**Background**
Pilot lines, packaging laboratories and small chip makers thin 300 mm wafers in small lots, and can't justify an automatic line. They need a single-spindle wafer thinning grinder. An operator loads one taped wafer by hand, and the machine then grinds its back to a set thickness. We expect to sell 40 a year.

**Goals**
- Take wafers of Ø300 x 0.775 mm (SEMI M1) down to 150 µm, with a thickness variation within 3 µm.
- Thin 8 wafers an hour.
- Load at a height of 900 to 1150 mm, through an opening at least 500 mm wide. Any door there is worked with one hand and under 60 N.
- Let the wheel be changed from the front, with the covers on.

**Constraints**
- Floor space is 1.4 x 1.8 m, everything that sticks out included. Height is at most 2.6 m with the signal tower, mass at most 2500 kg.
- The room is at 20 to 25 °C.
- Supply is 400 V three-phase, fused at 25 A.
- House services: dry air at 0.5 to 0.6 MPa, up to 250 L/min; vacuum at −90 kPa; deionised water at 0.3 MPa, up to 10 L/min; cooling water at 20 °C.
- Tubes are 12 mm for air and deionised water, 8 mm for vacuum and cooling water. The drain takes a 60 mm hose and the exhaust an 80 mm hose.
- Nobody can reach the wheel while it turns, even when it coasts after a power trip. EN 60204-1 and ISO 13849 apply.
- Factory cost is at most €180,000.

The maker is a mid-sized machine builder that turns, mills, grinds and assembles in house. Its regular suppliers cover injection moulding, extrusion, forging, iron and light-metal foundries, stamping, sheet metal, technical ceramics, gears, rubber, heat treatment, coating and electronics.

## Design

**What 3 µm asks for**

Everything between wheel and wafer has to repeat within a fraction of 3 µm. I grind by infeed: a cup wheel comes straight down while the wafer turns below it, and the wheel's segment ring passes through the wafer's centre. With a Ø300 wheel and segments 4 wide, the wheel's axis lies 148 mm behind the wafer's.

The wheel gets 7.5 kW at 4000 rpm, which is 17.9 N m, or 121 N along the segments. I design for a 300 N push between wheel and wafer. Eight wafers an hour leave 450 s for each.

**Getting the wafer out from under the wheel**

A fixed chuck would be simplest, but the operator would then lay the wafer half under a diamond wheel. A turntable with two Ø350 chucks would load during grinding. It would need at least 700 mm of swing, and a second work spindle and chuck. With 450 s a wafer that buys nothing, so the cost limit rules it out.

One chuck on a slide does the job. The table runs 265 mm. At its front end the wafer lies about 100 mm clear of the wheel in plan. A 400 W servo on a 25 x 5 ball screw moves it at 200 mm/s, which is 2400 rpm.

**One column behind, not a portal**

A portal would carry the wheel more evenly, but its legs would stand on both sides of an 880 mm wide pan and take floor width and side access. I use one iron column. Its price is overhang: the wafer's centre is 400 mm in front of the column's face, so 300 N makes 120 N m. Carriages 240 mm apart on two rails take that as 250 N each.

The feed is a 32 x 5 ball screw with a 7.16 N m servo. At 90% efficiency that gives about 8100 N, against 2.6 kN for a 260 kg head. A spring brake holds the head, and a 0.1 µm scale reads the slide itself. Hands are under the head at a wheel change, so a second, spring-closed clamp on a feed rail must be able to hold its 2.6 kN alone.

**Air films for both spindles**

Rolling bearings are cheaper, but a micron or two of run-out would eat much of the tolerance. Both spindles run on air with 20 µm films. On the wheel's thrust face, Ø104 to Ø172, 300 N is only 0.02 MPa against a supply of 0.5 MPa. But that push acts 148 mm off the axis and tilts the shaft with 44 N m; how far the films yield to it is to be worked out before release.

The wheel's bearing ring is 200 mm long between two thrust faces. In bronze, 10 K of warming would lengthen it about 15 µm more than the steel shaft and take that out of 40 µm of total play. So ring and shaft are both stainless 420, and a carbon coat on the ring lets it bear a touch. Water round the motor carries its heat away.

The chuck's spindle turns at up to 500 rpm, driven directly by a frameless motor. It stands on one waisted post and two differential screws, M12 x 1.75 against M20 x 1.5. A turn lifts 0.25 mm, so a degree of spanner tilts the wafer by about 1 µm across its width. The hexagons are reached from the loading door.

**Holding and measuring the wafer**

A porous alumina plate, Ø296, sits in a dense alumina frame. At −90 kPa it holds the wafer down with 6.2 kN. Even at a friction of 0.1 that resists 620 N, against 121 N of drag. Both are alumina, so the machine can grind plate and rim as one face. Two gauges touch rim and wafer during the cut, and their difference, less the tape, is the thickness.

**Iron inside, sheet outside**

Bed, column, saddle, lift plate and spindle holder are grey iron, for damping and for faces that can be scraped. At 40 sets a year they are cast from foam patterns, with no pattern equipment to pay for. That suits open pockets, and pads that stand proud for milling.

A welded tube frame carries the covers, and the bed stands on it on six pads milled level after welding. Sheet parts are laser-cut and bent, so they need no press tools. Hoods and skirts are 2 mm steel, powder-coated; the pan and chamber are stainless 304. Spindle parts are turned, then ground or lapped where air or fits need it.

**Keeping water off the slides**

A stainless pan and chamber enclose wheel, chuck and gauges. The pan falls 1:50 to its drain, and bellows close the table's slot. The wheel gets 6 L/min through its hollow shaft, and a rinse pipe gives 2 L/min.

**A door that can't open on a turning wheel**

A hinged door would swing into the operator's space and drip on the floor. This one slides up 325 mm behind the front wall, and a gutter takes its drips. In aluminium with a polycarbonate pane it weighs about 3.5 kg, or 34 N. Until its loop is on the hook it can drop on an arm, so springs must balance that weight. A spring locks it. The release current passes a monitor that reads the voltage induced by the wheel motor's magnets, so the lock also holds while the wheel coasts.

**What is bought**

Rails, ball screws, servos, the chuck's motor, gauges, scale, bellows, drag chains, valves, controls, wedge mounts and diamond segments are catalogue parts.

**Order of assembly**

1. Weld the frame, set it on its feet, and bolt on the bed.
2. Fit the table's rails, lower the saddle with its finished work spindle, then add screw and motor.
3. Place the column on its dowels, and fit the feed axis.
4. Add guards, pan, bellows, chuck, gauges and chamber.
5. Fit lift plate and holder, lower in the wheel spindle, and bring mount and wheel in through the front.
6. Fit services and electrics, then lower the hoods and add cabinet doors and panels.

**Check against the brief**

- 150 µm, within 3 µm: to be tested. The wheel can travel 10 mm below the chuck's face, so reach is no limit.
- 8 wafers an hour: to be tested. With 2000 mesh segments 625 µm would take 625 s even at 1 µm/s, fast for that grit, so the segments are 600 mesh. At 2 µm/s they take 313 s of the 450 s, which leaves 137 s for loading, measuring and rinsing. Their rate and the damage they leave are to be tested.
- Loading height: met, 1020 mm, between 900 and 1150.
- Opening: met, 600 mm wide where 500 is asked.
- Door force: 34 N of weight without the springs; friction in the guides, and hanging the door's loop on its hook with one hand, are to be tested.
- Wheel change from the front: met; the Ø304 wheel comes out flat through the 600 mm opening.
- Floor space: met, 1237 x 1614 mm of 1400 x 1800, over tower, isolator knob, stop button and cable gland. The tower stands in a rigid bracket; on a folding one it could stick out to the side, and the width would be about 1620 mm.
- Height: met, 2312 mm of 2600.
- Mass: estimated at 2100 kg; to be weighed.
- Room at 20 to 25 °C: the effect on thickness is to be tested.
- Supply: met by rating. The inverter takes 13 A, the servo drives 4 A and the 24 V supply under 1 A, together under 18 A of the 25 A.
- Air: estimated at 200 L/min; to be tested.
- Vacuum: to be tested at the chuck.
- Deionised water: 8 L/min while grinding. The wheel's line is estimated to need 0.23 to 0.27 MPa of the 0.3 MPa, which is a thin margin; to be tested.
- Cooling water: 3 L/min warms by 3.3 K at an estimated 700 W; to be tested.
- Tubes and hoses: met, with 12 mm ports for air and deionised water, 8 mm for vacuum and cooling water, a 60 mm drain stub and an 80 mm exhaust stub.
- Wheel out of reach, EN 60204-1 and ISO 13849: to be tested. The lock and monitor are chosen for it; the stop and interlock circuits are to be proved on each machine, and their performance levels calculated before the first is built.
- Cost: not costed. The single chuck, foam patterns and bent sheet serve it.

Some weak spots remain. The side service panels have no interlock. Three fixed guards close the room between bed and pan to a 4 mm gap; whether an arm can still get round their ends to a moving part is open, and must be checked against ISO 13857. If it can, the guards must grow or the panels need interlocks. The hoods have to come off to take the wheel spindle out. Cut edges that hands meet are broken by hand before coating, which costs bench time.

**A head on one brake, and a door without springs**

Two needs are missed: at a wheel change only the brake holds the head over a hand, and the door can drop on an arm. The model below still lacks the rail clamp and door springs. Both must be in it before release.

For the clamp I have to work out its seat on the lift plate, a fifth hose through the feed chain, and a valve that lets its air out at every stop. The springs need about 17 N each in a pair, a life that suits eight openings an hour, and a place for their coils above the raised door.

design.py (build123d, millimetres) builds the pieces and their assembly, and ends with product, the parts list, where each made piece names the folder of its shop programs. Its other words: bodies: what moves as one, the first standing still; joins: how the copies of a body hold; joints: a tree, each at 0 in the pose drawn; stops: copies that meet at the end of a range; couples: gears, screws, belts and cables; order: each copy with the way it comes from, and how far; show: about six seconds of the product at work; slings: cloth or cord fast to two bodies; yearly: how many are made in a year; spec: the ratings, loads, sizes and flows of such a product; drives: what moves each axis; tools: tool points with their payload; unit: two parts of one bought reducer or screw; harnesses: wires and cables with their ends, holds and runs, cut to length. Part 1 of 10:

FILE: design.py
"""Single-spindle grinder that thins 300 mm wafers: a diamond cup wheel fed down on a turning vacuum chuck."""

import math
from collections import namedtuple

from build123d import *


# x = 0 is the machine's middle, y = 0 its front face, z = 0 the floor.
UP, DOWN, RIGHT, LEFT, BACK, FRONT = (0, 0, 1), (0, 0, -1), (1, 0, 0), (-1, 0, 0), (0, 1, 0), (0, -1, 0)
CUT = Mode.SUBTRACT


def pm(half, about=0):
    return about - half, about + half


def grid(xs, ys, zs):
    """Every point with one of these x, y and z; each is a number or several."""
    xs, ys, zs = (v if isinstance(v, (tuple, list)) else (v,) for v in (xs, ys, zs))
    return [(x, y, z) for x in xs for y in ys for z in zs]


def row(pitch, count, about=0):
    return [about + pitch * (k - (count - 1) / 2) for k in range(count)]


def circle(d, count, z, start=0):
    turns = [math.radians(start + 360 * k / count) for k in range(count)]
    return [(d / 2 * math.cos(a), d / 2 * math.sin(a), z) for a in turns]


def level(points, z):
    return [(p[0], p[1], z) for p in points]


# ---------------------------------------------------------------- Standard threads and heads
G14, G14_PITCH = 13.157, 1.337  # ISO 228 G1/4
PITCH = {3: 0.5, 4: 0.7, 5: 0.8, 6: 1, 8: 1.25, 10: 1.5, 12: 1.75, G14: G14_PITCH, 16: 2, 20: 2.5}
PORT_DEEP, SPOT_FACE_D, SPOT_FACE_DEEP = 10, 22, 1  # ISO 1179-1: a fitting's ring seals on the spot face
CLEAR = {3: 3.4, 4: 4.5, 5: 5.5, 6: 6.6, 8: 9, 10: 11, 12: 13.5, 16: 17.5}
COUNTERBORE = {4: 8, 5: 10, 6: 11, 8: 14, 10: 18, 12: 20}
CAP_HEAD = {3: (5.5, 2.5), 4: (7, 3), 5: (8.5, 4), 6: (10, 5), 8: (13, 6), 10: (16, 8), 12: (18, 10), 16: (24, 14)}  # ISO 4762: across, key
BUTTON_KEY = {3: 2, 4: 2.5, 5: 3, 6: 4, 8: 5}  # ISO 7380, ISO 10642
SUNK_HEAD = 2.24  # ISO 10642: the head, in thread diameters
PANEL_HOLE = 22.3  # IEC 60947-5-1 control devices
STUD, STUD_L = 5, 12  # flush-head clinch studs
CLINCH_HOLE = {3: 4.2, 4: 5.4, 5: 6.4}  # self-clinching nuts, behind a sheet
CLINCH_BODY, CLINCH_SHANK = {3: (6.3, 1.5), 4: (7.9, 2), 5: (8.7, 2)}, 0.9
RIVET_HOLE = {6: 9, 8: 11}  # countersunk blind rivet nuts, in a tube's wall
RIVET_THREAD, RIVET_HEAD = {6: (6, 14), 8: (7, 16)}, 1.5  # the thread runs between these depths
EARTH_WASHER_D, EARTH_WASHER_T, RING_TERMINAL_T = 10, 0.6, 1  # DIN 6798 A
LARGE_WASHER_T = 1.6  # ISO 7093 for M6

# ---------------------------------------------------------------- Cabinet
WIDTH, DEPTH, HEIGHT = 1100, 1480, 1955
SIDE, SEAM, SEAM_GAP = WIDTH / 2, DEPTH / 2, 1
DECK = 655  # the hoods stand on the frame here
SHEET, BEND = 2, 2
EDGE_BREAK = 0.3  # on cut and sawn edges that a hand meets; they are broken by hand before the coat
INNER = SIDE - SHEET
FOOT_W, FOOT_L, FOOT_H = 125, 140, 70
FOOT_X, FOOT_Y = 463, pm(647, SEAM)
FOOT_STUD_OFF, FOOT_STUD_L, FOOT_STUD_HOLE = 45, 16, 20  # a screw's head on each foot stands in a hole of the sill, so that the foot can't walk out
FOOT_THREADS = grid(pm(FOOT_STUD_OFF), FOOT_STUD_OFF, FOOT_H - 3)
FOOT_STUDS = grid(pm(FOOT_X + FOOT_STUD_OFF), (FOOT_Y[0] + FOOT_STUD_OFF, FOOT_Y[1] - FOOT_STUD_OFF), FOOT_H - 3)

# ---------------------------------------------------------------- Welded frame
TUBE, TUBE_WALL = 60, 4
BEAM_W, BEAM_H, BEAM_WALL = 80, 160, 6
RAIL_X, RAIL_L, SPAN = INNER - TUBE / 2, DEPTH - 8, 2 * (INNER - TUBE)
POST_Y = (32, SEAM - 32, SEAM + 32, DEPTH - 32)
CROSS_RAIL_Y, CROSS_BEAM_Y = (32, 1190, DEPTH - 32), (162, DEPTH - 42)
BEARER_X, BEARER_Y, BEARER_L = 320, sum(CROSS_BEAM_Y) / 2, CROSS_BEAM_Y[1] - CROSS_BEAM_Y[0] - BEAM_W
BEAM_TOP, PAD_T, PAD_Y = FOOT_H + BEAM_H, 20, (260, 690, 1060)
TRAY_Z, TRAY_H, MIDDLE_TRAY_W, SIDE_TRAY_W = FOOT_H + 14, 36, 2 * BEARER_X - BEAM_W, (SPAN - BEAM_W) / 2 - BEARER_X  # they shut the frame's floor
TRAY_X, LEAK_Y, LEAK_LEAD = row((SPAN - SIDE_TRAY_W) / 2, 3), 1300, (0, 22, 7)

# ---------------------------------------------------------------- Skirts and their panels
KNEE_W, KNEE_DEEP, KNEE_TOP = 950, 120, DECK - TUBE
HATCH_W, HATCH_H, HATCH_Z = 616, 465, 362.5
PANEL_W, PANEL_H, PANEL_DEEP, PANEL_Z = 613, 461, 20, 361
LATCHES = grid(pm(247), 158, 0)
LATCH_PIVOT = 44
SEAL_T, SEAL_GAP = 3, 2  # soft foam behind the panels
PANEL_MAGNETS, POT_D, POT_THREAD_L = grid(pm(150), 22 - HATCH_H / 2, 0), 16, 7  # they hold a panel's lower edge
DRAIN_X, DRAIN_Y, DRAIN_Z, DRAIN_D, DRAIN_OUT = 400, 617, 204, 60, 79
ELBOW_SEAT, ELBOW_MOUTH, PVC_WALL = 40, 75, 3
DRAIN_CLAMP_X, DRAIN_CLAMP_BORE, DRAIN_CLAMP_HOLES = 508, DRAIN_D + 0.3, grid(0, pm(48), 6)
NICHE_W, NICHE_H, NICHE_DEEP, NICHE_Y, NICHE_Z = 560, 435, 77, 1.5 * SEAM, 377.5
NICHE_SCREWS = grid(pm(268), pm(205), 0)
PORT_PITCH, VALVE_UP, PORT_UP = 98, 95, -152
PORTS = row(PORT_PITCH, 5, 35)  # cooling water, vacuum, air, sub air, grinding water
RETURN_PORT = PORTS[0] - 70  # cooling water return
HOSE, THIN_HOSE, PORT_BACK, VALVE_ENDS = 8, 4, (0, 0, -22), grid(0, pm(40), -18)
INLET_SCREWS = circle(49, 4, 5, 45)
REAR_COVER_W, REAR_COVER_H, REAR_COVER_Z = 860, 360, 415
REAR_COVER_SCREWS = grid(row(276, 4), pm(168), SHEET)
MAINS_ENTRY = (-460, DEPTH, 540)

# ---------------------------------------------------------------- Hoods
HOOD_FOOT, HOOD_LIP, ROOF_LIP = DECK + SEAM_GAP, 25, 20
ROOF_L = SEAM - SEAM_GAP / 2 - 2 * SHEET
ROOF_Y = (SHEET + ROOF_L / 2, DEPTH - SHEET - ROOF_L / 2)
LIFTING_POINTS, LIFTING_BOSS_D, LIFTING_BOSS_H = grid(pm(490), (270, 1110), HEIGHT), 30, 14  # for eye bolts
POCKET_W, POCKET_H, POCKET_SILL = 70, 60, 10
POCKET_Y = (*pm(270, SEAM / 2), *pm(270, 1.5 * SEAM))
WINDOW_W, WINDOW_H, WINDOW_Z, WINDOW_R = 395, 650, 1350, 15
PANE_T, PANE_LAP, GASKET_T, SEAT_T, SEAT_W = 5, 20, 1.5, 6, 16  # a pane lies in a seat that is welded behind the wall
SEAT_OUT = PANE_LAP + 0.5 + SEAT_W
WINDOW, DOOR_WINDOW = (WINDOW_W, WINDOW_H), (500, 250)
OPENING_W, OPENING_H, OPENING_Z, OPENING_R = 725, 365, 1177.5, 28
DOOR_W, DOOR_H, DOOR_Y, DOOR_LIFT = 770, 405, 4, 325  # it slides up behind the front wall
DOOR_WINDOW_UP, DOOR_EDGE = 7.5, DOOR_H - 2 * (SHEET + BEND)
GUIDE_X, GUIDE_Z, GUIDE_L, GUIDE_T = 399, OPENING_Z + DOOR_LIFT / 2, DOOR_EDGE + DOOR_LIFT + 38, 11
GUIDE_SCREWS, GUIDE_LIP, GUIDE_HEEL = grid(0, row(220, 4), GUIDE_T), 24, 10
GUIDE_ADJUST, GUIDE_SLOT_W, GUIDE_SCREW_L = 2.5, 6, 10  # each guide shifts so far either way on its welded seat, and is set to the door with a feeler
TRACK_W, TRACK_L, TRACK_FLOOR, TRACK_Z = SHEET + 0.5, DOOR_EDGE + DOOR_LIFT + 1, DOOR_W / 2 + 0.8 - GUIDE_X, DOOR_Y - SHEET / 2
HANDLE_PITCH, HANDLE_UP = 120, -162
CATCH_X, HOOK_Z, HOOK_T, LOOP_UP = -328, 1394, 1.5, -160.5
HOOK_SCREWS, LOOP_SCREWS, LOOP_PIVOT = grid(pm(16), 0, HOOK_T), grid(pm(8), 0, 1.5), (0, 13, 8)
USB_AT = (460, 0, 1340)
SWITCH_X, SWITCH_TOP, TONGUE_Z, SWITCH_PLATE_T = 476.5, 965, 989, 6
SWITCH_PLATE_SCREWS = grid((*pm(10, -45.5), *pm(10, 45.5)), 976 - SWITCH_TOP, 0)
SWITCH_SCREWS, TONGUE_SCREWS = grid(pm(15), (-45, -175), 42), grid(pm(10), TONGUE_Z - SWITCH_TOP, 22.5)
SWITCH_SOCKET, TONGUE_ARM_T, TONGUE_ARM_H = (0, -160, 42), 9, 20
EXHAUST_X, EXHAUST_Y, DUCT_D = 385, 606, 75
EXHAUST_SCREWS = circle(88, 4, 14, 45)
TOWER_AT, POLE_OUT, POLE_D, POLE_SINK, TOWER_D = (SIDE, 95, 1872), 75, 20, 15, 60
TOWER_BASE, TOWER_LENS, LENS_H, TOWER_CAP_H = 188, 268, 40, 52  # heights over the bracket's middle
TOWER_SCREWS = grid(pm(27), pm(27), 6)
FAN_Y, FAN_Z, FAN_BORE, FAN_T, GUARD_W, GUARD_T = 1307, (963, 1657), 116, 38, 125, 10
FAN_SCREWS = grid(pm(52.5), pm(52.5), 0)
MAT_D, MAT_T, INLET_SLOT_W, INLET_SLOTS = 118, 8, 12.5, row(15, 7)  # each guard pinches its mat on the bars between these slots
CABINET_DOOR_X, CABINET_DOOR_Z, CABINET_DOOR_W, CABINET_DOOR_H, DOOR_GAP = 255, 1305, 464, 1164, 3
HINGE_OUT, HINGE_UP, HINGE_PIN, LOCK_IN = (CABINET_DOOR_W + DOOR_GAP) / 2, pm(430), 6, 202
HINGE_SCREWS = grid(19, pm(18), 3)
INTERLOCK_UP, INTERLOCK_T, INTERLOCK_LEAD = 150, 13, (8, 18, 6.5)
INTERLOCK_SCREWS, DOOR_MAGNET_AT = grid(0, pm(11), INTERLOCK_T), (SHEET - CABINET_DOOR_W / 2, INTERLOCK_UP, -13)
DOOR_FRAME_DEEP, DOOR_FRAME_LAP, DOOR_FRAME_OUT = PANEL_DEEP + SEAL_GAP + SHEET, 8, 10  # the doors shut on its seals, and their cams go behind it
POST_FOOT_T, POST_FOOT_H, POST_FOOT_Y = 3, 70, 1434  # it ties the door post to the rear cross rail
DOOR_EARTH_X, INTERLOCK_X, INTERLOCK_STUD, INTERLOCK_STUD_L, MAGNET_SPACER_T = 185, 10, 4, 30, 10
ISOLATOR_AT, ISOLATOR_SCREWS = (-SIDE, FAN_Y, 1310), grid(pm(24), pm(24), 6)
FEED_COVER_AT, FEED_OPENING_W, FEED_OPENING_H, FEED_COVER_LAP = (-SIDE, 955, 1540), 330, 700, 22  # the way to the feed axis and the spindle's top
FEED_COVER_SCREWS = grid(pm(FEED_OPENING_W / 2 + 12), row(320, 3), SHEET)

# ---------------------------------------------------------------- Console
CONSOLE_W, CONSOLE_H, CONSOLE_Z, CONSOLE_DEEP, CONSOLE_TILT, FACE_T = 475, 400, 1605, 72, 2, 4
FACE_SCREWS = grid(pm(224.5), pm(187), 0)
CONSOLE_STUDS, CONSOLE_ENTRY, GROMMET_HOLE = grid(pm(140), pm(160), 0), (200, 150, 0), 40
BEZEL_W, BEZEL_H, BEZEL_T, SCREEN_W, SCREEN_H, SCREEN_UP = 372, 293, 9, 305, 228, 25
COMPUTER_W, COMPUTER_SCREWS = 338, grid(pm(178), pm(100), 0)
COMPUTER_SOCKETS = grid(COMPUTER_W / 2, (100, -20, -70), -25)  # USB, supply, Ethernet
RJ45 = (11.9, 6.9)  # IEC 60603-7 jack
BUTTON_X, BUTTON_UP = row(100, 4), -153

# ---------------------------------------------------------------- Bed and column
BED_HALF, BED_WAIST, BED_FRONT, BED_REAR, BED_WALL = 360, 290, 126, 1150, 25
BED_FOOT, BED_FLANGE, BED_TOP, CAST_PAD = BEAM_TOP + PAD_T, 35, 735, 5
TROUGH_HALF, TROUGH_REAR, TROUGH_FLOOR = 140, 830, 375
DECK_FRONT, BAY_FLOOR, BAY_UNDER = BED_FRONT - 20, 622, 604  # over the knee recess deck and trough jut forward, so that only the buffer stops an overrun
CELL_PITCH, BED_Y = 248.5, (BED_FRONT + BED_REAR) / 2
CELL_Y, TROUGH_DRAIN = row(CELL_PITCH, 4, BED_Y), (0, 300, TROUGH_FLOOR)
BED_WINDOW_W, BED_WINDOW_H, BED_WINDOW_Z = 180, 260, 540  # with the table at the door, encoder, union and their screws lie between these windows
BED_COVER_SCREWS = grid(pm(98), pm(125), SHEET)
BED_BOLTS = grid(pm(BEARER_X), PAD_Y, BED_FOOT + BED_FLANGE)
COLUMN_HALF, COLUMN_FACE, COLUMN_TOP, COLUMN_WALL, COLUMN_FLANGE = 245, 900, 1725, 22, 40
COLUMN_BOLTS = grid(pm(273), row(70, 4, 1015), BED_TOP + COLUMN_FLANGE)
COLUMN_DOWELS, DOWEL_D = grid(pm(273), 1015, BED_TOP), 12
DOWEL_SLOT_L = DOWEL_D + 2  # the left dowel places the column; the right one stands in a slot, and only keeps it from turning
RELIEF = 3  # machined pads stand so far off the skin of the slides
RAIL_EDGE = 4  # the left rail of each slide is set against a milled shoulder

# ---------------------------------------------------------------- Catalogue drive parts
RAIL_25 = dict(w=23, h=22, waist=16.6, pitch=60, holes=10, length=600, screw=6, sink=9, top=36, gap=5.5, wide=70, body=47, flange=14, long=84, block=58, along=45, across=57, thread=8)
RAIL_35 = dict(w=34, h=29, waist=25, pitch=80, holes=7, length=520, screw=8, sink=12, top=48, gap=7.5, wide=100, body=68, flange=18, long=112.4, block=80, along=62, across=82, thread=10)
LEAD = 5
SCREW_25 = dict(d=25, length=400, journal=20, journal_l=60, fine=1, end=17, end_l=25, tail=16, nut=40, nut_l=51, flange=62, flange_t=10, flats=48, bolts=51, screw=6, lock=(32, 10), groove=(19, 12), elbow=45)
SCREW_32 = dict(d=32, length=300, journal=25, journal_l=73, fine=1.5, end=20, end_l=30, tail=20, nut=50, nut_l=52, flange=80, flange_t=12, flats=62, bolts=65, screw=8, lock=(38, 12), groove=(23.9, 15), elbow=0)
SUPPORT_20 = dict(bore=20, w=88, h=60, axis=34, ears=50, top=52, across=70, screw=8, fixed_l=35, cover=8, along=19, inner=47, free_l=26, od=42, b=12)
SUPPORT_25 = dict(bore=25, w=106, h=80, axis=48, ears=70, top=64, across=85, screw=10, fixed_l=42, cover=12, along=22, inner=58, free_l=30, od=52, b=15)
SERVO_60 = dict(square=60, bolts=70, screw=5, spigot=50, spigot_h=3, flange=7.5, shaft=14, shaft_l=30, length=100, encoder=56, plug=17)
SERVO_130 = dict(square=130, bolts=145, screw=8, spigot=110, spigot_h=6, flange=12, shaft=22, shaft_l=55, length=186, encoder=90, plug=23)
CHAIN_W, CHAIN_LINK, CHAIN_R, CHAIN_PITCH = 73, 35, 75, 46
CHAIN_H, TABLE_CHAIN_RUNS, FEED_CHAIN_RUNS = 2 * CHAIN_R + CHAIN_LINK, (165, 195), (138, 138)
CHAIN_END_L, CHAIN_END_SCREWS = 40, grid(pm(11), 10.5, SHEET)
CHAIN_LANES, CLAMP_W, CLAMP_L, CLAMP_AXIS = 14, 20, 56, 15  # hoses in one lane and cables in the other, squeezed in a twin clamp at each end
CLAMP_H, CLAMP_BORES = {"Feed": 30, "Table": 26}, {"Feed": (19, 15), "Table": (15.5, 11.5)}
CIRCLIP_T, SOCKET_L = 1.2, 12
GREASE_PORT_UNDER, GREASE_PORT_OUT, GREASE_FITTING_L, GREASE_SOCKET_L = 8, 9, 13, 6
DISTRIBUTOR_L, DISTRIBUTOR_H, DISTRIBUTOR_SINK, GREASE_BLOCK_T = 50, 28, 11, 17
DISTRIBUTOR_SCREWS, DISTRIBUTOR_PORTS = grid(pm(14), 0, DISTRIBUTOR_H), row(9, 3, DISTRIBUTOR_H / 2)  # three ports in each end
GREASE_BLOCK_SCREWS, GREASE_BLOCK_PORT = grid(0, pm(14), GREASE_BLOCK_T), (-10, 0, 10)
STOP_H, BUFFER_L, LUG_W, LUG_L = 44, 20, 35, 40
STOP_ROOT, STOP_ROOT_R, STOP_CORNER_R = (25, 0), 11, 7  # the sensor's arm joins the block in a radius that takes a 20 cutter
STOP_SCREWS, SENSOR_TIP, SENSOR_THREAD = grid((-5, 28), 34, STOP_H / 2), (19, -22, 0), (12, 1)

# ---------------------------------------------------------------- Table
WAFER_D, WAFER_T = 300, 0.775  # SEMI M1
TABLE_Y, TABLE_RANGE, CHUCK_TOP = 500, (-255, 10), 1020
TABLE_RAIL_X, TABLE_RAIL_Y, TABLE_CARRIAGE_Y = 200, 415, (-70, 150)
SADDLE_Z, SADDLE_T, SADDLE_HALF, LUG_Y = BED_TOP + RAIL_25["top"], 35, 240, 40
STOP_LUG_Y = LUG_Y - RELIEF
TABLE_SCREW_X, TABLE_SCREW_Z, TABLE_SHOULDER, TABLE_MOTOR_Y = -310, BED_TOP + SUPPORT_20["axis"], 640, 769
TABLE_BRACKET_T, TABLE_BRACKET_SCREWS = 20, grid(pm(41), 36, 10)
GUARD_FOOT, GUARD_GAP, SCREW_GUARD_REAR = 697, 4, 780  # three guards shut the room between bed and pan against an arm from the side panels
GUARD_SCREW_X, GUARD_SCREW_Y, GUARD_SCREW_Z, LEAD_GROMMET_HOLE, LEAD_SLOT = pm(280), row(250, 3, 470), 712, 10, 5
TILT_H, TILT_SEATS = 30, circle(290, 3, 0, 90)  # the first is the fixed one
TILT_FOOT, TILT_FOOT_L, TILT_THREAD = 12, 20, (20, 1.5)  # M12 in the saddle against M20 x 1.5 in the flange: 0.25 a turn, or a micron across the wafer a degree
TILT_STEM, TILT_TOP, TILT_FLATS, TILT_HEXAGON_H = 16, 144, 13, 14
TILT_POST_D, TILT_WAIST_D, TILT_WAIST_H = 40, 22, 16
TILT_DISCS, DISC_SPRING = 18, (25, 12.2, 1.5)  # DIN 2093 A: outside, inside, thick
TILT_GROMMET_HOLE, UNION_THREAD = 22, (16, 1.5)
FILM = 0.02  # of air, in every bearing gap
SHRINK, RING_SHRINK = 0.04, 0.07  # interference on the rotor's seat, and on the large rings
RING_CLOSES, RING_GROWS = 0.015, 0.01  # shrunk in, the wheel's bearing ring closes and lengthens so much; its sizes allow for it
BOND_PLAY = 0.04  # on the diameter, for retaining compound
JOURNAL_JET, JOURNAL_JETS = 1, 8  # the film at each jet's rim is its throttle
VENT_D, VENT_STEP, VENT_UNDER, MID_VENT_D = 4, 10, 6, 8  # a vented step parts each journal's film from the thrust face, and a vented groove from the other journal
WORK_FLANGE_Z, WORK_FLANGE_D, WORK_FLANGE_T = SADDLE_Z + SADDLE_T + TILT_H, 336, 35
WORK_BODY_D, WORK_BODY_L, WORK_BUSH_D, WORK_JOURNAL = 180, 150, 140, 110
WORK_FEEDS, WORK_INLET = (10, -120), 315  # rows of air jets, from the flange's underside; the inlet's angle
WORK_PORT = (WORK_BODY_D, WORK_FEEDS[1], 6, 22, WORK_INLET)  # round face, height, bore and depth of the passage, angle
WORK_VENT = sum(WORK_FEEDS) / 2
AIR_GROOVE_W, AIR_SLOT_W, AIR_SLOT_DEEP, BUSH_COLLAR_T = 10, 8, 3, 11
THRUST_Z, THRUST_D, THRUST_T, THRUST_RING_D, THRUST_RING_T = WORK_FLANGE_Z + WORK_FLANGE_T, 200, 25, 256, 30
THRUST_JETS, THRUST_GALLERY, COLLAR_RECESS, ROOT_R = 160, 212, THRUST_RING_D + 4, 0.8
BUSH_JETS, RING_JETS = circle(THRUST_JETS, 12, WORK_FLANGE_T), circle(THRUST_JETS, 6, 0)
THRUST_SCREWS, COVER_SCREWS = circle(232, 6, THRUST_RING_T, 30), circle(200, 6, 0, 15)
COVER_Z, COVER_HALF = THRUST_Z + THRUST_T + THRUST_RING_T, 145
SPIGOT_PLAY = 0.03
CHUCK_D, CHUCK_FACE_D, CHUCK_T, CHUCK_FLANGE_T, CHUCK_BOSS, POROUS_D, POROUS_T = 350, 310, 35, 15, 60, 296, 10  # wafer chuck 300
BASE_T, REGISTER, BOSS_SEAT, VACUUM_BORE, WORK_BORE, WORK_BORE_L = 25, 5, 8, 10, 16, 180
SEAL_GROOVE, SEAL_GROOVE_DEEP = (26.6, 20), 1.9  # O-ring 20 x 2.5
VACUUM_RINGS, VACUUM_GROOVE_W, VACUUM_GROOVE_DEEP = row(60, 4, 170), 8, 5
BASE_Z = CHUCK_TOP - CHUCK_T - BASE_T
CHUCK_SCREWS, BASE_SCREWS = circle(330, 8, CHUCK_FLANGE_T, 22.5), circle(85, 6, BASE_T)
TORQUE_MOTOR = dict(stator=140, stator_h=40, bore=102, rotor=100, rotor_h=40, lead=10)  # frameless; its rotor is bolted to the work shaft
MOTOR_PLATE_T, MOTOR_PLATE_BORE, CAN_H, CAN_SPIGOT, CAN_SPIGOT_H = 10, 66, TORQUE_MOTOR["stator_h"] + 2, 150, 2.5
CAN_NOTCH_W, CAN_NOTCH_H, CAN_NOTCH_R = 12, TORQUE_MOTOR["lead"] + 6, 5
MOTOR_PLATE_Z, MOTOR_PLATE_SCREWS = WORK_FLANGE_Z - WORK_BODY_L - CAN_H - MOTOR_PLATE_T, circle(164, 4, 0, 22.5)
STATOR_Z, STATOR_LEAD = MOTOR_PLATE_Z + MOTOR_PLATE_T, (0, TORQUE_MOTOR["stator"] / 2, TORQUE_MOTOR["lead"])
WORK_SHAFT_Z, CHUCK_ENCODER_Z, ROTOR_TOP, ROTOR_SCREWS, ROTOR_SINK = 620, MOTOR_PLATE_Z - 2, STATOR_Z + CAN_H, circle(76, 4, 0), 16
UNION_SHELF, UNION_BRACKET_T = TROUGH_FLOOR + CHAIN_H + 1, 3
UNION_SCREWS, UNION_BRACKET_SCREWS, UNION_PORT, UNION_BRACKET_X = grid(pm(16), 0, 0), grid(110, (-10, 40), 0), (0, -38, 10), 135
TABLE_CHAIN_X, TUNNEL_X, TUNNEL_Z, TUNNEL_H, TUNNEL_ROOF = 72, -70, 455, 105, 485  # the table's lines come in from the rear
BELLOWS_W, BELLOWS_H, BELLOWS_FOLD, BELLOWS_FOLDS, BELLOWS_END = 500, 100, 30, 8, 3
BELLOWS_TOP = COVER_Z + SHEET
COLLAR_BORE, COLLAR_H = 155, BASE_Z + 4 - BELLOWS_TOP
BELLOWS_RIM, BELLOWS_OFF = 22, SEAT_T + SEAL_GAP  # each flange stands out beyond the folds, and is screwed there, from the wet side, over a gasket to a welded seat
BELLOWS_SCREWS = grid(row((BELLOWS_W + BELLOWS_RIM) / 3, 4), BELLOWS_RIM / 2, 0) + grid(pm((BELLOWS_W + BELLOWS_RIM) / 2), -80, 0)

# ---------------------------------------------------------------- Head; heights H_ are over the wheel's cutting face
WHEEL_D, SEGMENT_W, SEGMENTS = 300, 4, 36
WHEEL_Y = TABLE_Y + (WHEEL_D - SEGMENT_W) / 2  # the segment ring crosses the wafer's centre
HEAD_RISE, FEED_RANGE = 60, (-70, 60)
HEAD_Z = CHUCK_TOP + HEAD_RISE
H_WHEEL, H_MOUNT, H_SHAFT, H_LABYRINTH, H_HOUSING, H_BEARING, H_DISC = 5, 30, 50, 60, 78, 105, 305
H_HOLDER, H_JACKET, H_FLANGE, H_MOTOR, H_COVER, H_CAP = 225, 360, 375, 400, 555, 570
MOUNT_D, MOUNT_T, WHEEL_BORE, WHEEL_PLAY = 304, 25, 220, 0.06
HOUSING_D, HOUSING_BORE, HOUSING_FLANGE_D, HOUSING_FLANGE_T = 220, 180, 270, 25
JOURNAL, DISC_D, DISC_T, DISC_BORE, ROTOR_BORE, SHAFT_END, SHAFT_BORE, JET_ROW = 100, 172, 25, 70, 60, 40, 20, 25
SHAFT_SEATS = (JOURNAL - 2 * FILM, DISC_BORE - 0.02, ROTOR_BORE + SHRINK, SHAFT_END - 0.04)  # journal, thrust disc, rotor, encoder ring
NOSE_BORE, NOSE_BORE_L, H_ENCODER, RELIEF_W = 26, 305, H_CAP + 2, 4  # the shaft's bore is wider round the water pipe's free end
FACE_JETS, JET_L, JET_HEAD_D, JET_HEAD_H, JET_SUNK = circle(140, 8, 0), 4.5, 4.4, 1.5, 0.2
RING_FACE = FILM + RING_GROWS / 2
GALLERY_R, GALLERY_STEPS, PURGE_W, PURGE_DEEP = 100, ((12, 130), (10, 235), (8, 315)), 2, 0.5
LOCK_THREAD, LOCK_THREAD_L, H_LOCK_THREAD = (DISC_BORE, 2), 22, H_DISC + DISC_T - 2
BALANCE_HOLES, BALANCE_Z, WATER_SLOT_W, WATER_SLOT_DEEP = 8, 11, 20, 4
STATOR_D, STATOR_BORE, STACK_L, SLOTS, END_TURNS, ROTOR_HUB_D, MAGNET_T, POLES = 160, 96, 110, 24, 28, 84, 4, 4
BAND_T, LAMINATION, MOTOR_GLAND_THREAD = 0.9, 0.35, (20, 1.5)
SLOT = [(51, -3), (64, -5), (64, 5), (51, 3)]  # the yoke behind it carries half the flux of a pole
WATER_GROOVES, WATER_GROOVE_W, JACKET_SEALS = row(20, 6, 470), 15, (H_JACKET + 15, H_JACKET + 41, H_COVER - 17)
JACKET_PIN_X, JACKET_PIN_D, JACKET_PIN_L, JACKET_PIN_OUT = 85.5, 8, 20, 6  # it stands out of the cover, and takes the motor's reaction
JACKET_NOTCH_W, JACKET_RIM_BORE, H_JACKET_RIM = JACKET_PIN_D + 0.1, STATOR_D + 4, H_COVER - 0.1
JACKET_PORTS = (WATER_GROOVES[0], WATER_GROOVES[-1])
H_WEEP, WEEP_D, PORT_RELIEF_W = sum(JACKET_SEALS[:2]) / 2, 4, 9  # water that passes the first of the two lower rings leaves by the weep hole
HOUSING_PORTS = [(HOUSING_FLANGE_D, H_FLANGE + HOUSING_FLANGE_T / 2, 6, 36, 180), *((HOUSING_D, h, 8, 22, 180) for h in JACKET_PORTS)]  # bearing air, cooling water in and out
CAP_D, CAP_H, CAP_ROOM, PIPE_D, PIPE_WALL, PIPE_PITCH, PIPE_SEAT, H_NOZZLE, H_PIPE = 124, 50, 22, 14, 2, 1, 30, 8, 15
PIPE_NOSE_D, PIPE_THREAD, NOZZLE_THREAD, MOUNT_BORE = 12.5, (4, 18), (10, 22), 32  # each thread runs between these heights of its piece
WHEEL_SCREWS, MOUNT_SCREWS, SPINDLE_BOLTS = circle(256, 8, MOUNT_T, 22.5), circle(70, 6, 0), circle(246, 8, 0, 22.5)
HOUSING_SCREWS, CAP_SCREWS, ENCODER_SCREWS, MOTOR_GLAND = circle(200, 6, 0, 30), circle(112, 4, CAP_H, 45), grid(pm(8), 40, 14), (-77, 0, 0)
ENCODER_SOCKET, READER_SOCKET = (0, 46, 9), (0, 34, 10)
FEED_RAIL_X, FEED_RAIL_Z, H_CARRIAGES = 130, COLUMN_TOP - RAIL_35["length"] / 2, (275, 515)
LIFT_HALF, LIFT_T, H_LIFT = 185, 40, (215, 575)
LIFT_TOOLING_HOLES = grid(pm(50), 0, (H_LIFT[0] + 15, H_LIFT[1] - 15))
LIFT_BACK = COLUMN_FACE - RAIL_35["top"]
LIFT_FRONT = LIFT_BACK - LIFT_T
HOLDER_D, HOLDER_FLANGE, HOLDER_BOLTS = 280, 25, grid(pm(160), 0, (275, 365, 455))
H_NUT, NUT_HOUSING_H, H_LUG, H_SCALE, H_CHAIN = 330, 60, 395, 395, 545
NUT_HOUSING_SCREWS = grid(pm(36), 0, pm(15, H_NUT + 38))
FEED_SHOULDER, FEED_BRACKET_T = 1572, 20
FEED_BRACKET_SCREWS = grid(pm(90), (25, 67), FEED_BRACKET_T)
SCALE_X, READER_X, SCALE_SCREWS = -229, -206, grid(0, pm(167.5), 18)
FEED_CHAIN_X, ANGLE_T, ANGLE_RISE, HOSE_ARM_T = -294, 6, 50, 4
ANGLE_SCREWS = grid(-ANGLE_T, -24, pm(10))
HOSE_ARM_AT, HOSE_ARM_W, HOSE_ARM_H, HOSE_ARM_L, HOSE_ARM_SCREWS = (FEED_CHAIN_X + LIFT_HALF, -ANGLE_T, 85), 64, 95, 110, grid(pm(20), 0, 0)
ANGLE_CLAMPS, HOSE_ARM_CLAMP = [(FEED_CHAIN_X + COLUMN_HALF, 0, 0), (FEED_CHAIN_X + LIFT_HALF, 0, 106)], (0, 15 - HOSE_ARM_L, HOSE_ARM_H)

# ---------------------------------------------------------------- Wet chamber and gauge
PAN_HALF, PAN_FRONT, PAN_REAR, PAN_Z, PAN_RIM = 440, 34, 825, 816, 985  # PAN_Z is its underside in the middle
PAN_Y, PAN_FLOOR, PAN_FALL = (PAN_FRONT + PAN_REAR) / 2, PAN_Z + SHEET, 1 / 50  # pan and gutter fall toward the drain on the right
WELL_HALF, WELL_FRONT, WELL_REAR, COAMING_H = 205, 58, 720, 65
GUTTER_HALF, GUTTER_W, GUTTER_Z, GUTTER_H, GUTTER_OUTLET = 410, 28.5, 928, 27, (290, 406)
SLEEVE_Z, SLEEVE_L = 809, 80  # from the floor the gauge post's sleeve rises, and the drain's hangs
PAN_BRACKET_Y, PAN_BRACKET_T, CHAMBER_SCREW_X, CHAMBER_LUG_Z, CHAMBER_LUG_END = (200, 772), 5, 465, 990, 480
CHAMBER_INSET = SHEET + 3  # the chamber hangs in the pan with 3 of play all round
CHAMBER_HALF, CHAMBER_FRONT, CHAMBER_REAR = PAN_HALF - CHAMBER_INSET - SHEET, PAN_FRONT + CHAMBER_INSET, PAN_REAR - CHAMBER_INSET
CHAMBER_FOOT, CHAMBER_LOW, CHAMBER_HIGH = 960, 1220, 1385
CHAMBER_OUTLINE = [(CHAMBER_REAR, 0), (CHAMBER_REAR, CHAMBER_LOW - CHAMBER_FOOT), (490, CHAMBER_LOW - CHAMBER_FOOT),
                   (400, CHAMBER_HIGH - CHAMBER_FOOT), (CHAMBER_FRONT, CHAMBER_HIGH - CHAMBER_FOOT), (CHAMBER_FRONT, 0)]
MOUTH_W, MOUTH_COLLAR_L = 600, 18  # the chamber's loading opening; its collar reaches 10 into the flanges of the door's pane frame
LINER_W, LINER_H, LINER_DEEP = MOUTH_W + 16, OPENING_H + 25, 19
SIGHT_W, SIGHT_H, SIGHT_Z, SIGHT_HOLE, SIGHT_GAP = 400, 150, 1100, 5, 1
SIGHT_SCREWS = grid(row(140, 4), pm(85), 0)
WIPER_D, WIPER_T, WIPER_SCREWS = 268, 3, circle(250, 6, 0)
RINSE_Y, RINSE_Z, LAMP_Y, LAMP_SCREWS = 620, 1065, 200, grid(pm(80), 0, 0)
RINSE_D, RINSE_WALL, RINSE_RUN, RINSE_SPOUT, RINSE_BEND = 8, 1, 60, 310, 24
RINSE_DIP, RINSE_ROLL = 25, 78  # it is bent down, and welded in with that bend rolled toward the front
RINSE_BOSS_D, RINSE_BOSS_L, RINSE_SOCKET = 24, 24, 4
GAUGE_POST_AT, GAUGE_POST_H, SHELF_T = (320, 445, BED_TOP), 270, 12
GAUGE_POST_SCREWS, SHELF_SCREWS, GAUGE_SCREWS = circle(62, 4, 15, 45), grid(pm(12), 0, SHELF_T), grid((25, 65), 0, 22)
PROBE_PIVOTS, PROBE_REACH = grid(270, pm(25, GAUGE_POST_AT[1]), 1040), 140  # the front one reads the chuck's rim, the other the wafer
FINGER_D, FINGER_FLAT, FINGER_TIP = 8, 3, PROBE_REACH - 30
GAUGE_LEAD, GAUGE_AIR = grid(75, 0, (10, -10))
PAN_ENTRY, LAMP_ENTRY, LAMP_L = (405, PAN_REAR, 930), (210, LAMP_Y, CHAMBER_HIGH), 280
LAMP_SOCKET = (LAMP_L / 2, 0, -32)

# ---------------------------------------------------------------- Electrical cabinet and services
BULKHEAD_Y, BULKHEAD_W, BULKHEAD_H, BULKHEAD_LIP = 1160, 1088, HEIGHT - DECK - 2 * SHEET, 45
BULKHEAD_SEAL_W, BULKHEAD_SEAL_L, BULKHEAD_SEAL_T = 25, HEIGHT - ROOF_LIP - DECK - SHEET, 6
CABINET_Z, FLOOR_SCREW_X = (HEIGHT + DECK) / 2, row(280, 4)
BULKHEAD_GLANDS, FLOOR_GLANDS, GLAND_HOLE = grid((255, 115, -40, -128, -195, -275, -350), 585, 0), grid((-450, -350, -250, 100, 200, -150), 1315, DECK + SHEET), 25.3
EARTH_STUDS = [(-60, 1280, DECK), (60, DEPTH, 690), *grid(pm(520)[::-1], DEPTH, CABINET_DOOR_Z)]  # one in the cabinet's floor, three in the rear hood
FRONT_HOOD_EARTH, FRAME_EARTHS = (-SIDE, 490, 745), [(-RAIL_X, 400, DECK), (RAIL_X, 1280, DECK), *grid(-RAIL_X, (1060, 300), DECK)]
SPINDLE_EARTH, BED_EARTH, PAN_EARTH = (-58, -48, 0), (-BED_HALF, 1060, GUARD_SCREW_Z), (PAN_HALF + PAN_BRACKET_T - RAIL_X, 0, 70)  # under the spindle's cover, on the bed, on a pan bracket
BACKPLATE_W, BACKPLATE_H, BACKPLATE_T, SPACER_L = 960, 1060, 4, 20
TOP_ROW, CONTROL_ROW, POWER_ROW, BOTTOM_ROW = 370, 85, -135, -385
BACKPLATE_SCREWS = grid(row(390, 3), pm(518), 0) + grid(pm(390), POWER_ROW, 0)
DUCT_W, DUCT_H, DUCT_PITCH, DUCT_UP, DUCT_SLOT_PITCH, CROSS_DUCT_L, UPRIGHT_DUCT_L, UPRIGHT_DUCT_X = 40, 80, 220, -25, 25, 840, 500, 445
CROSS_DUCT_UP = row(DUCT_PITCH, 3, DUCT_UP)
DUCT_FIXING_L = 10  # the fixing holes in a duct's floor are oblong along it
DIN_L, DIN_SCREWS, DIN_X = 460, grid(row(220, 3), 0, 1), {TOP_ROW: -162, CONTROL_ROW: 110, POWER_ROW: 0, BOTTOM_ROW: -30}
TERMINAL_Z, UPPER_TERMINAL_Z = 30, 55
# What snaps on the rails: width, height, depth, height of its nose, terminals a side; and its places.
ON_RAIL = {"Controller": ((130, 100, 75, 60, 20), [(260, CONTROL_ROW)]), "Digital module": ((70, 100, 75, 60, 18), [(159, CONTROL_ROW), (88, CONTROL_ROW)]),
           "Analogue module": ((45, 100, 75, 60, 8), [(30, CONTROL_ROW)]), "Safety relay": ((45, 99, 114, 60, 8), [(-75, CONTROL_ROW)]),
           "Gauge amplifier": ((70, 100, 110, 60, 12), [(-275, TOP_ROW)]), "Standstill monitor": ((35, 99, 114, 60, 7), [(50, TOP_ROW)]),
           "Power supply": ((60, 125, 128, 95, 6), [(-100, POWER_ROW)]),
           "Main breaker": ((53.4, 85, 68, 45, 3), [(200, POWER_ROW)]), "Branch breaker": ((53.4, 85, 68, 45, 3), [(145, POWER_ROW), (-30, POWER_ROW)]),
           "Contactor": ((45, 85, 97, 51, 3), [(80, POWER_ROW), (25, POWER_ROW)]), "Control breaker": ((17.8, 85, 68, 45, 1), [(-175, POWER_ROW), (-200, POWER_ROW)]),
           "Terminal row": ((62.4, 48, 42, 24, 12), [(x, TOP_ROW) for x in (0, -64, -128, -192, -360)] + [(x, BOTTOM_ROW) for x in (-70, -200, 80, 150, -135)]),
           "Earth terminal row": ((65.6, 48, 42, 24, 8), [(0, BOTTOM_ROW)])}
BUS_SOCKETS = grid(row(35, 3), 0, 82.5)  # in the controller's front
DRIVE_SIZES = {"Inverter": (150, 232, 232), "Braking resistor": (60, 240, 40), "Feed drive": (80, 180, 180), "Chuck drive": (70, 168, 180), "Table drive": (40, 168, 170)}
MAINS_Z, ENABLE_Z, BUS_Z, SCALE_Z, ENCODER_Z, MOTOR_Z = 50, 70, (110, 140), 70, 100, 130  # a drive's terminals, out from the plate
BOARD_AT, BOARD_W, BOARD_H, BOARD_T, BOARD_R, BOARD_POST = (-300, CONTROL_ROW), 160, 100, 1.6, 2, 10
BOARD_SCREWS = grid(row(75, 3), pm(45), 0)
LOAD_PLUS = "+24V_LOADS"
BOARD_LOADS = {"FLUSH": 0.17, "WHEEL_WATER": 0.17, "RINSE": 0.17, "RELEASE": 0.17, "RIM_LIFT": 0.17, "WAFER_LIFT": 0.17, "VACUUM": 0.34,
               "LOCK": 0.33, "LAMP": 0.42, "RED": 0.05, "YELLOW": 0.05, "GREEN": 0.05, "BUZZER": 0.05, "FANS": 0.6}  # amps
LINE_AMPS = BOARD_LOADS | {"UNLOCK-": BOARD_LOADS["LOCK"]}
BOARD_PLUGS = {"J1": (57.5, 40, ["+24V_BOARD", "0V"]),
               **{f"J{2 + k}": (x, 40, [f"{load}_ON" for load in BOARD_LOADS][7 * k:7 * k + 7]) for k, x in enumerate(pm(31.5, -6))},
               **{f"J{4 + k}": (x, -40, [LOAD_PLUS, *list(BOARD_LOADS)[7 * k:7 * k + 7]]) for k, x in enumerate(pm(31.5, -6))}}
SERVICE_Y, SERVICE_W, SERVICE_H, SERVICE_T = 1226, 740, 360, 4
SERVICE_FEET, SERVICE_ENTRY = grid((*pm(15, -BEARER_X), *pm(15, BEARER_X)), SERVICE_T, 30), (-TUNNEL_X, TUNNEL_Z - BEAM_TOP, 0)
EAR, TUBE_SOCKET_L, AIR_AXIS, TANK_L, STATION_W, UNIT_DEEP = 3, 14, 60, 360, 30, 28
# What hangs on two screws, one above the other: its places on the plate, and the screws' pitch.
ON_BACKPLATE = {name: ([place], size[1] - 12) for (name, size), place in
                zip(DRIVE_SIZES.items(), [(255, TOP_ROW), (385, TOP_ROW), (115, TOP_ROW), (250, BOTTOM_ROW), (350, BOTTOM_ROW)])}
ON_SERVICE_PLATE = {"Air tank": ([(90, 125)], 130), "Air unit": ([(-235, 105)], 180), "Vacuum valve": ([(-195, 310)], 66),
                    "Air valves": ([(-100, 310)], 66), "Water valves": ([(22, 310)], 66), "Flow switch": ([(-345, 310), (128, 310)], 66), "Sub air regulator": ([(-345, 205)], 66)}
# The mouths of their tube sockets, and the way that each looks.
TANK_PORTS = [((-TANK_L / 2, 0, AIR_AXIS), LEFT), ((TANK_L / 2, 0, AIR_AXIS), RIGHT), ((60, 0, AIR_AXIS + 54), UP)]
AIR_UNIT_PORTS, AIR_SWITCH_AT = [((-53, 20, AIR_AXIS), LEFT), ((53, 20, AIR_AXIS), RIGHT)], (27, 20, AIR_AXIS + 26)
FLOW_SWITCH_PORTS, REGULATOR_PORTS = grid(pm(10), -14, UNIT_DEEP), grid(pm(10), -17, UNIT_DEEP)
SEPARATOR_AT, SEPARATOR_D, SEPARATOR_AXIS, SEPARATOR_FLOOR = (BED_WAIST, 500, 555), 130, 75, -175  # on the bed, behind the service panel and beside the drain
SEPARATOR_DEEP = SEPARATOR_AXIS + SEPARATOR_D / 2

SEPARATOR_SCREWS, SEPARATOR_PORTS, SEPARATOR_SOCKET = grid(pm(78), 0, EAR), grid(pm(15), -4, SEPARATOR_DEEP), (0, 30, SEPARATOR_DEEP - 15)
SEPARATOR_DRAIN, DRAIN_HOSE_D, DRAIN_SADDLE_Z = (0, SEPARATOR_FLOOR - 15, DRAIN_X - BED_WAIST), 10, 296
SADDLE_PORT = (0, 0, DRAIN_D / 2 + PVC_WALL)
FITTING_L, CHECK_VALVE_L, ELBOW_AXIS = 22, 32, 16
MANIFOLD_AT, MANIFOLD_T = (-100, 222, 0), 35
MANIFOLD_SCREWS, MANIFOLD_END = grid(pm(42), 14, MANIFOLD_T), (75, -5, 11)
MANIFOLD_PORTS = grid(row(28, 5), -5, MANIFOLD_T)  # switch, vacuum, release air, flushing water, chuck
MOUNT_W, MOUNT_H = 25, 7  # of a cable tie's mount


# ================================================================ Features that many pieces share
def against(way):
    return tuple(-v for v in way)


def facing(point, way, x=None):
    """A place with its z along way; on an upright wall its y points up."""
    return Location(Plane(point, x_dir=x or (RIGHT if way[2] else Vector(UP).cross(Vector(way))), z_dir=way))


def block(xs, ys, zs, mode=Mode.ADD):
    with Locations(tuple(sum(v) / 2 for v in (xs, ys, zs))):
        Box(*(abs(v[1] - v[0]) for v in (xs, ys, zs)), mode=mode)


def rounds(points, way, d, length, mode=Mode.ADD):
    with Locations(*[facing(p, way) for p in points]):
        Cylinder(d / 2, length, align=(Align.CENTER, Align.CENTER, Align.MIN), mode=mode)


def disc(d, z0, z1, mode=Mode.ADD):
    rounds([(0, 0, z0)], UP, d, z1 - z0, mode)


def prism(points, way, outline, length, mode=Mode.ADD):
    """An outline, standing on each point and drawn out along way."""
    with BuildPart() as body:
        extrude(outline, amount=length, dir=UP)
    with Locations(*[facing(p, way) for p in points]):
        add(body.part, mode=mode)


def pad(points, way, w, h, length, r=0, mode=Mode.ADD):
    with BuildSketch() as outline:
        RectangleRounded(w, h, r) if r else Rectangle(w, h)
    prism(points, way, outline.sketch, length, mode)


def opening(points, way, w, h, depth=SHEET, r=0):
    pad(points, way, w, h, depth, r, CUT)


def hexagon(flats, z0, z1, mode=Mode.ADD):
    with BuildSketch() as outline:
        RegularPolygon(flats / 2, 6, major_radius=False)
    prism([(0, 0, z0)], UP, outline.sketch, z1 - z0, mode)


def ring(outside, inside, z0, z1, mode=Mode.ADD):
    with BuildSketch() as outline:
        Circle(outside / 2)
        Circle(inside / 2, mode=CUT)
    prism([(0, 0, z0)], UP, outline.sketch, z1 - z0, mode)


def slab(plane, corners, start, end, r=0, mode=Mode.ADD):
    """A polygon on a plane, drawn out along its normal from start to end."""
    with BuildPart() as body:
        with BuildSketch(plane.offset(start)) as outline:
            Polygon(*corners, align=None)
            if r:
                fillet(outline.vertices(), r)
        extrude(amount=end - start, dir=plane.z_dir)
    add(body.part, mode=mode)


def turned(profile, mode=Mode.ADD):
    """A closed profile of (diameter, z), turned about z."""
    with BuildPart() as body:
        with BuildSketch(Plane.XZ):
            Polygon(*[(d / 2, z) for d, z in profile], align=None)
        revolve(axis=Axis.Z)
    add(body.part, mode=mode)


def chamfered_bore(d, length):
    """Its mouths clear the root radius of a shaft's shoulder."""
    turned([(0, 0), (d + 2, 0), (d, 1), (d, length - 1), (d + 2, length), (0, length)], CUT)


def folded(plane, corners, start, end, t=SHEET, r=BEND):
    """A strip bent along the corners of one of its faces; the metal lies to the left of that line."""
    face = [Vector(p) for p in corners]
    ways = [(b - a).normalized() for a, b in zip(face, face[1:])]
    lefts = [Vector(-w.Y, w.X) for w in ways]
    back = [p + (a + b) * (t / (1 + a.dot(b))) for p, a, b in zip(face, lefts[:1] + lefts, lefts + lefts[-1:])]
    with BuildPart() as strip:
        with BuildSketch(plane.offset(start)) as section:
            Polygon(*face, *back[::-1], align=None)
            for k in range(1, len(face) - 1):
                outer, inner = (face[k], back[k]) if ways[k - 1].cross(ways[k]).Z > 0 else (back[k], face[k])
                fillet(section.vertices().sort_by_distance(inner)[0], r)
                fillet(section.vertices().sort_by_distance(outer)[0], r + t)
        extrude(amount=end - start, dir=plane.z_dir)
    add(strip.part)


def tray(w, h, flanges, closed=True):
    """A sheet on z = 0 with its edges at +x, +y, -x, -y folded up so high; closed corners keep a gap of 0.5."""
    zone = SHEET + BEND
    inset = [zone if high else 0 for high in flanges]
    block((inset[2] - w / 2, w / 2 - inset[0]), (inset[3] - h / 2, h / 2 - inset[1]), (0, SHEET))
    for k, high in enumerate(flanges):
        if high:
            out, half = (h / 2, w / 2) if k % 2 else (w / 2, h / 2)
            before, after = inset[k - 1], inset[(k + 1) % 4]
            short = (SHEET + 0.5) * (k % 2) if closed else zone
            with Locations(Rot(0, 0, 90 * k)):
                folded(Plane.XZ, [(out - zone - 1, 0), (out, 0), (out, zone + 1)], after - half, half - before)
                block((out - SHEET, out), (min(short, before) - half, half - min(short, after)), (zone, high))


def cut_edges(part):
    """The rims of a sheet's outline and cut-outs on both of its faces, followed round the bends; round holes are left out."""
    sides, rims = {}, ShapeList()
    for face in part.faces():
        for edge in face.edges():
            sides.setdefault(edge, []).append(face)
    skins = list(part.faces().sort_by(SortBy.AREA)[-1:])
    skins.append(part.faces().filter_by(GeomType.PLANE).filter_by(lambda face: face.normal_at().dot(skins[0].normal_at()) < -0.999).sort_by_distance(skins[0].center())[0])
    for face in skins:
        for edge in face.edges():
            other = next(side for side in sides[edge] if side != face)
            if other.normal_at(edge @ 0.5).dot(face.normal_at(edge @ 0.5)) < 0.999:
                rims += [] if edge.is_closed else [edge]
            elif other not in skins:
                skins.append(other)
    return rims


def drill(points, way, d, depth):
    rounds(points, way, d, depth, CUT)


def oblong(points, way, length, width, depth):
    with BuildSketch() as outline:
        SlotOverall(length, width)
    prism(points, way, outline.sketch, depth, CUT)


def pointed_hole(points, way, d, depth):
    """It ends in the drill's point of 118 degrees: a step of a long passage, or a blind hole in a piece that is hardened."""
    with Locations(*[facing(p, way) for p in points]):
        turned([(0, 0), (d, 0), (d, depth), (0, depth + 0.3 * d)], CUT)


def tap(points, way, size, depth, through=False, core=drill):
    """Metric coarse and pipe threads; a blind one's core hole goes three pitches further."""
    drill(points, way, size, depth)
    if not through:
        core(points, way, size - PITCH[size], depth + 3 * PITCH[size])


def counterbore(points, way, size, depth, sink):
    drill(points, way, CLEAR[size], depth)
    drill(points, way, COUNTERBORE[size], sink)


def countersink(points, size, depth):
    drill(points, DOWN, CLEAR[size], depth)
    with Locations(*points):
        Cone(size / 2, SUNK_HEAD * size / 2, 0.62 * size, align=(Align.CENTER, Align.CENTER, Align.MAX), mode=CUT)


def rivet_holes(points, way, size, wall):
    hole = RIVET_HOLE[size]
    with Locations(*[facing(p, way) for p in points]):
        turned([(0, 0), (hole + 2 * RIVET_HEAD, 0), (hole, RIVET_HEAD), (hole, wall), (0, wall)], CUT)


def radial(outside, count, z, d, depth, start=0):
    """Holes from a round face toward its axis."""
    with PolarLocations(outside / 2, count, start):
        drill([(0, 0, z)], LEFT, d, depth)


def port(outside, z, bore, depth, start=0):
    """A spot face and a G1/4 thread in a round face, and the passage behind them."""
    with PolarLocations(outside / 2, 1, start):
        drill([(0, 0, z)], LEFT, SPOT_FACE_D, SPOT_FACE_DEEP)
        tap([(-SPOT_FACE_DEEP, 0, z)], LEFT, G14, PORT_DEEP)
        drill([(0, 0, z)], LEFT, bore, depth)


def pane_holes(w, h, z):
    x, y = (side / 2 + SEAT_OUT - SEAT_W / 2 for side in (w, h))
    across, up = (1 + round(side / 220) for side in (w, h))
    return grid(row(2 * x / (across - 1), across), pm(y), z) + grid(pm(x), row(2 * y / (up - 1), up)[1:-1], z)


def rail_holes(rail, z):
    return grid(row(rail["pitch"], rail["holes"]), 0, z)


def carriage_holes(rail, z):
    return grid(pm(rail["along"] / 2), pm(rail["across"] / 2), z)


def carriage_port(rail):
    return Vector(rail["long"] / 2 + GREASE_PORT_OUT, 0, rail["top"] - GREASE_PORT_UNDER)


def nut_port(screw):
    """The fitting for its grease tube, straight or angled, in the flange's rim between two screws."""
    return Rot(0, 0, -22.5) * Pos(screw["flange"] / 2, 0, -screw["flange_t"] / 2) * Rot(0, 0, screw["elbow"]) * facing((0, 0, 0), RIGHT)


def nut_holes(screw, z):
    return circle(screw["bolts"], 2, z) + circle(screw["bolts"], 4, z, 45)


def support_holes(support, fixed, y):
    return grid(pm(support["across"] / 2), y, pm(support["along"] / 2, -2 - support["fixed_l"] / 2) if fixed else 0)


def servo_holes(servo, z):
    return circle(servo["bolts"], 4, z, 45)


def sunk_socket(point, way):
    """M8, to IEC 61076-2-104."""
    drill([point], against(way), 8, 7)
    rounds([Vector(point) - Vector(way) * 7], way, 5, 6)


def servo_sockets(servo):
    """Power and encoder."""
    return [(0, servo["square"] / 2, -0.45 * servo["length"]), (0, servo["encoder"] / 2, 0.15 * servo["encoder"] - servo["length"])]


def bank_ports(valves):
    """The common inlet, then each valve's outlet."""
    return grid(row(STATION_W, valves + 1), -14, UNIT_DEEP)


def duct_holes(length):
    return grid(row(length / 2 - 70, 3), 0, 2)


def duct_slots(length):
    return row(DUCT_SLOT_PITCH, 2 * (length // (2 * DUCT_SLOT_PITCH)) - 1)


def ear_holes(table, z):
    return [(x, y + dy, z) for places, pitch in table.values() for x, y in places for dy in pm(pitch / 2)]


def fall(x):
    """The height of the pan's floor over that of its middle."""
    return -PAN_FALL * x


def spots(places, points):
    """Points given on placed pieces, in the frame that these are placed in."""
    return [tuple((place * Pos(p)).position) for place in places for p in points]


# ================================================================ Datums of the modules
SIDES = ((1, RIGHT), (-1, LEFT))
HATCHES = [facing((SIDE, SEAM / 2, PANEL_Z), LEFT), *[facing((-SIDE, y, PANEL_Z), RIGHT) for y in (SEAM / 2, 1.5 * SEAM)]]
LATCH_AT = [hatch * Pos(p) * Rot(0, 180, 0) for hatch in HATCHES for p in LATCHES]
NICHE = facing((SIDE - NICHE_DEEP, NICHE_Y, NICHE_Z), RIGHT)
VALVE_AT, PORT_AT = ([NICHE * Pos(x, up) for x in PORTS] for up in (VALVE_UP, PORT_UP))
WATER_PORT_AT = [PORT_AT[0], NICHE * Pos(RETURN_PORT, PORT_UP)]
REAR_COVER = facing((0, DEPTH, REAR_COVER_Z), BACK)
FEED_COVER = facing(FEED_COVER_AT, LEFT)
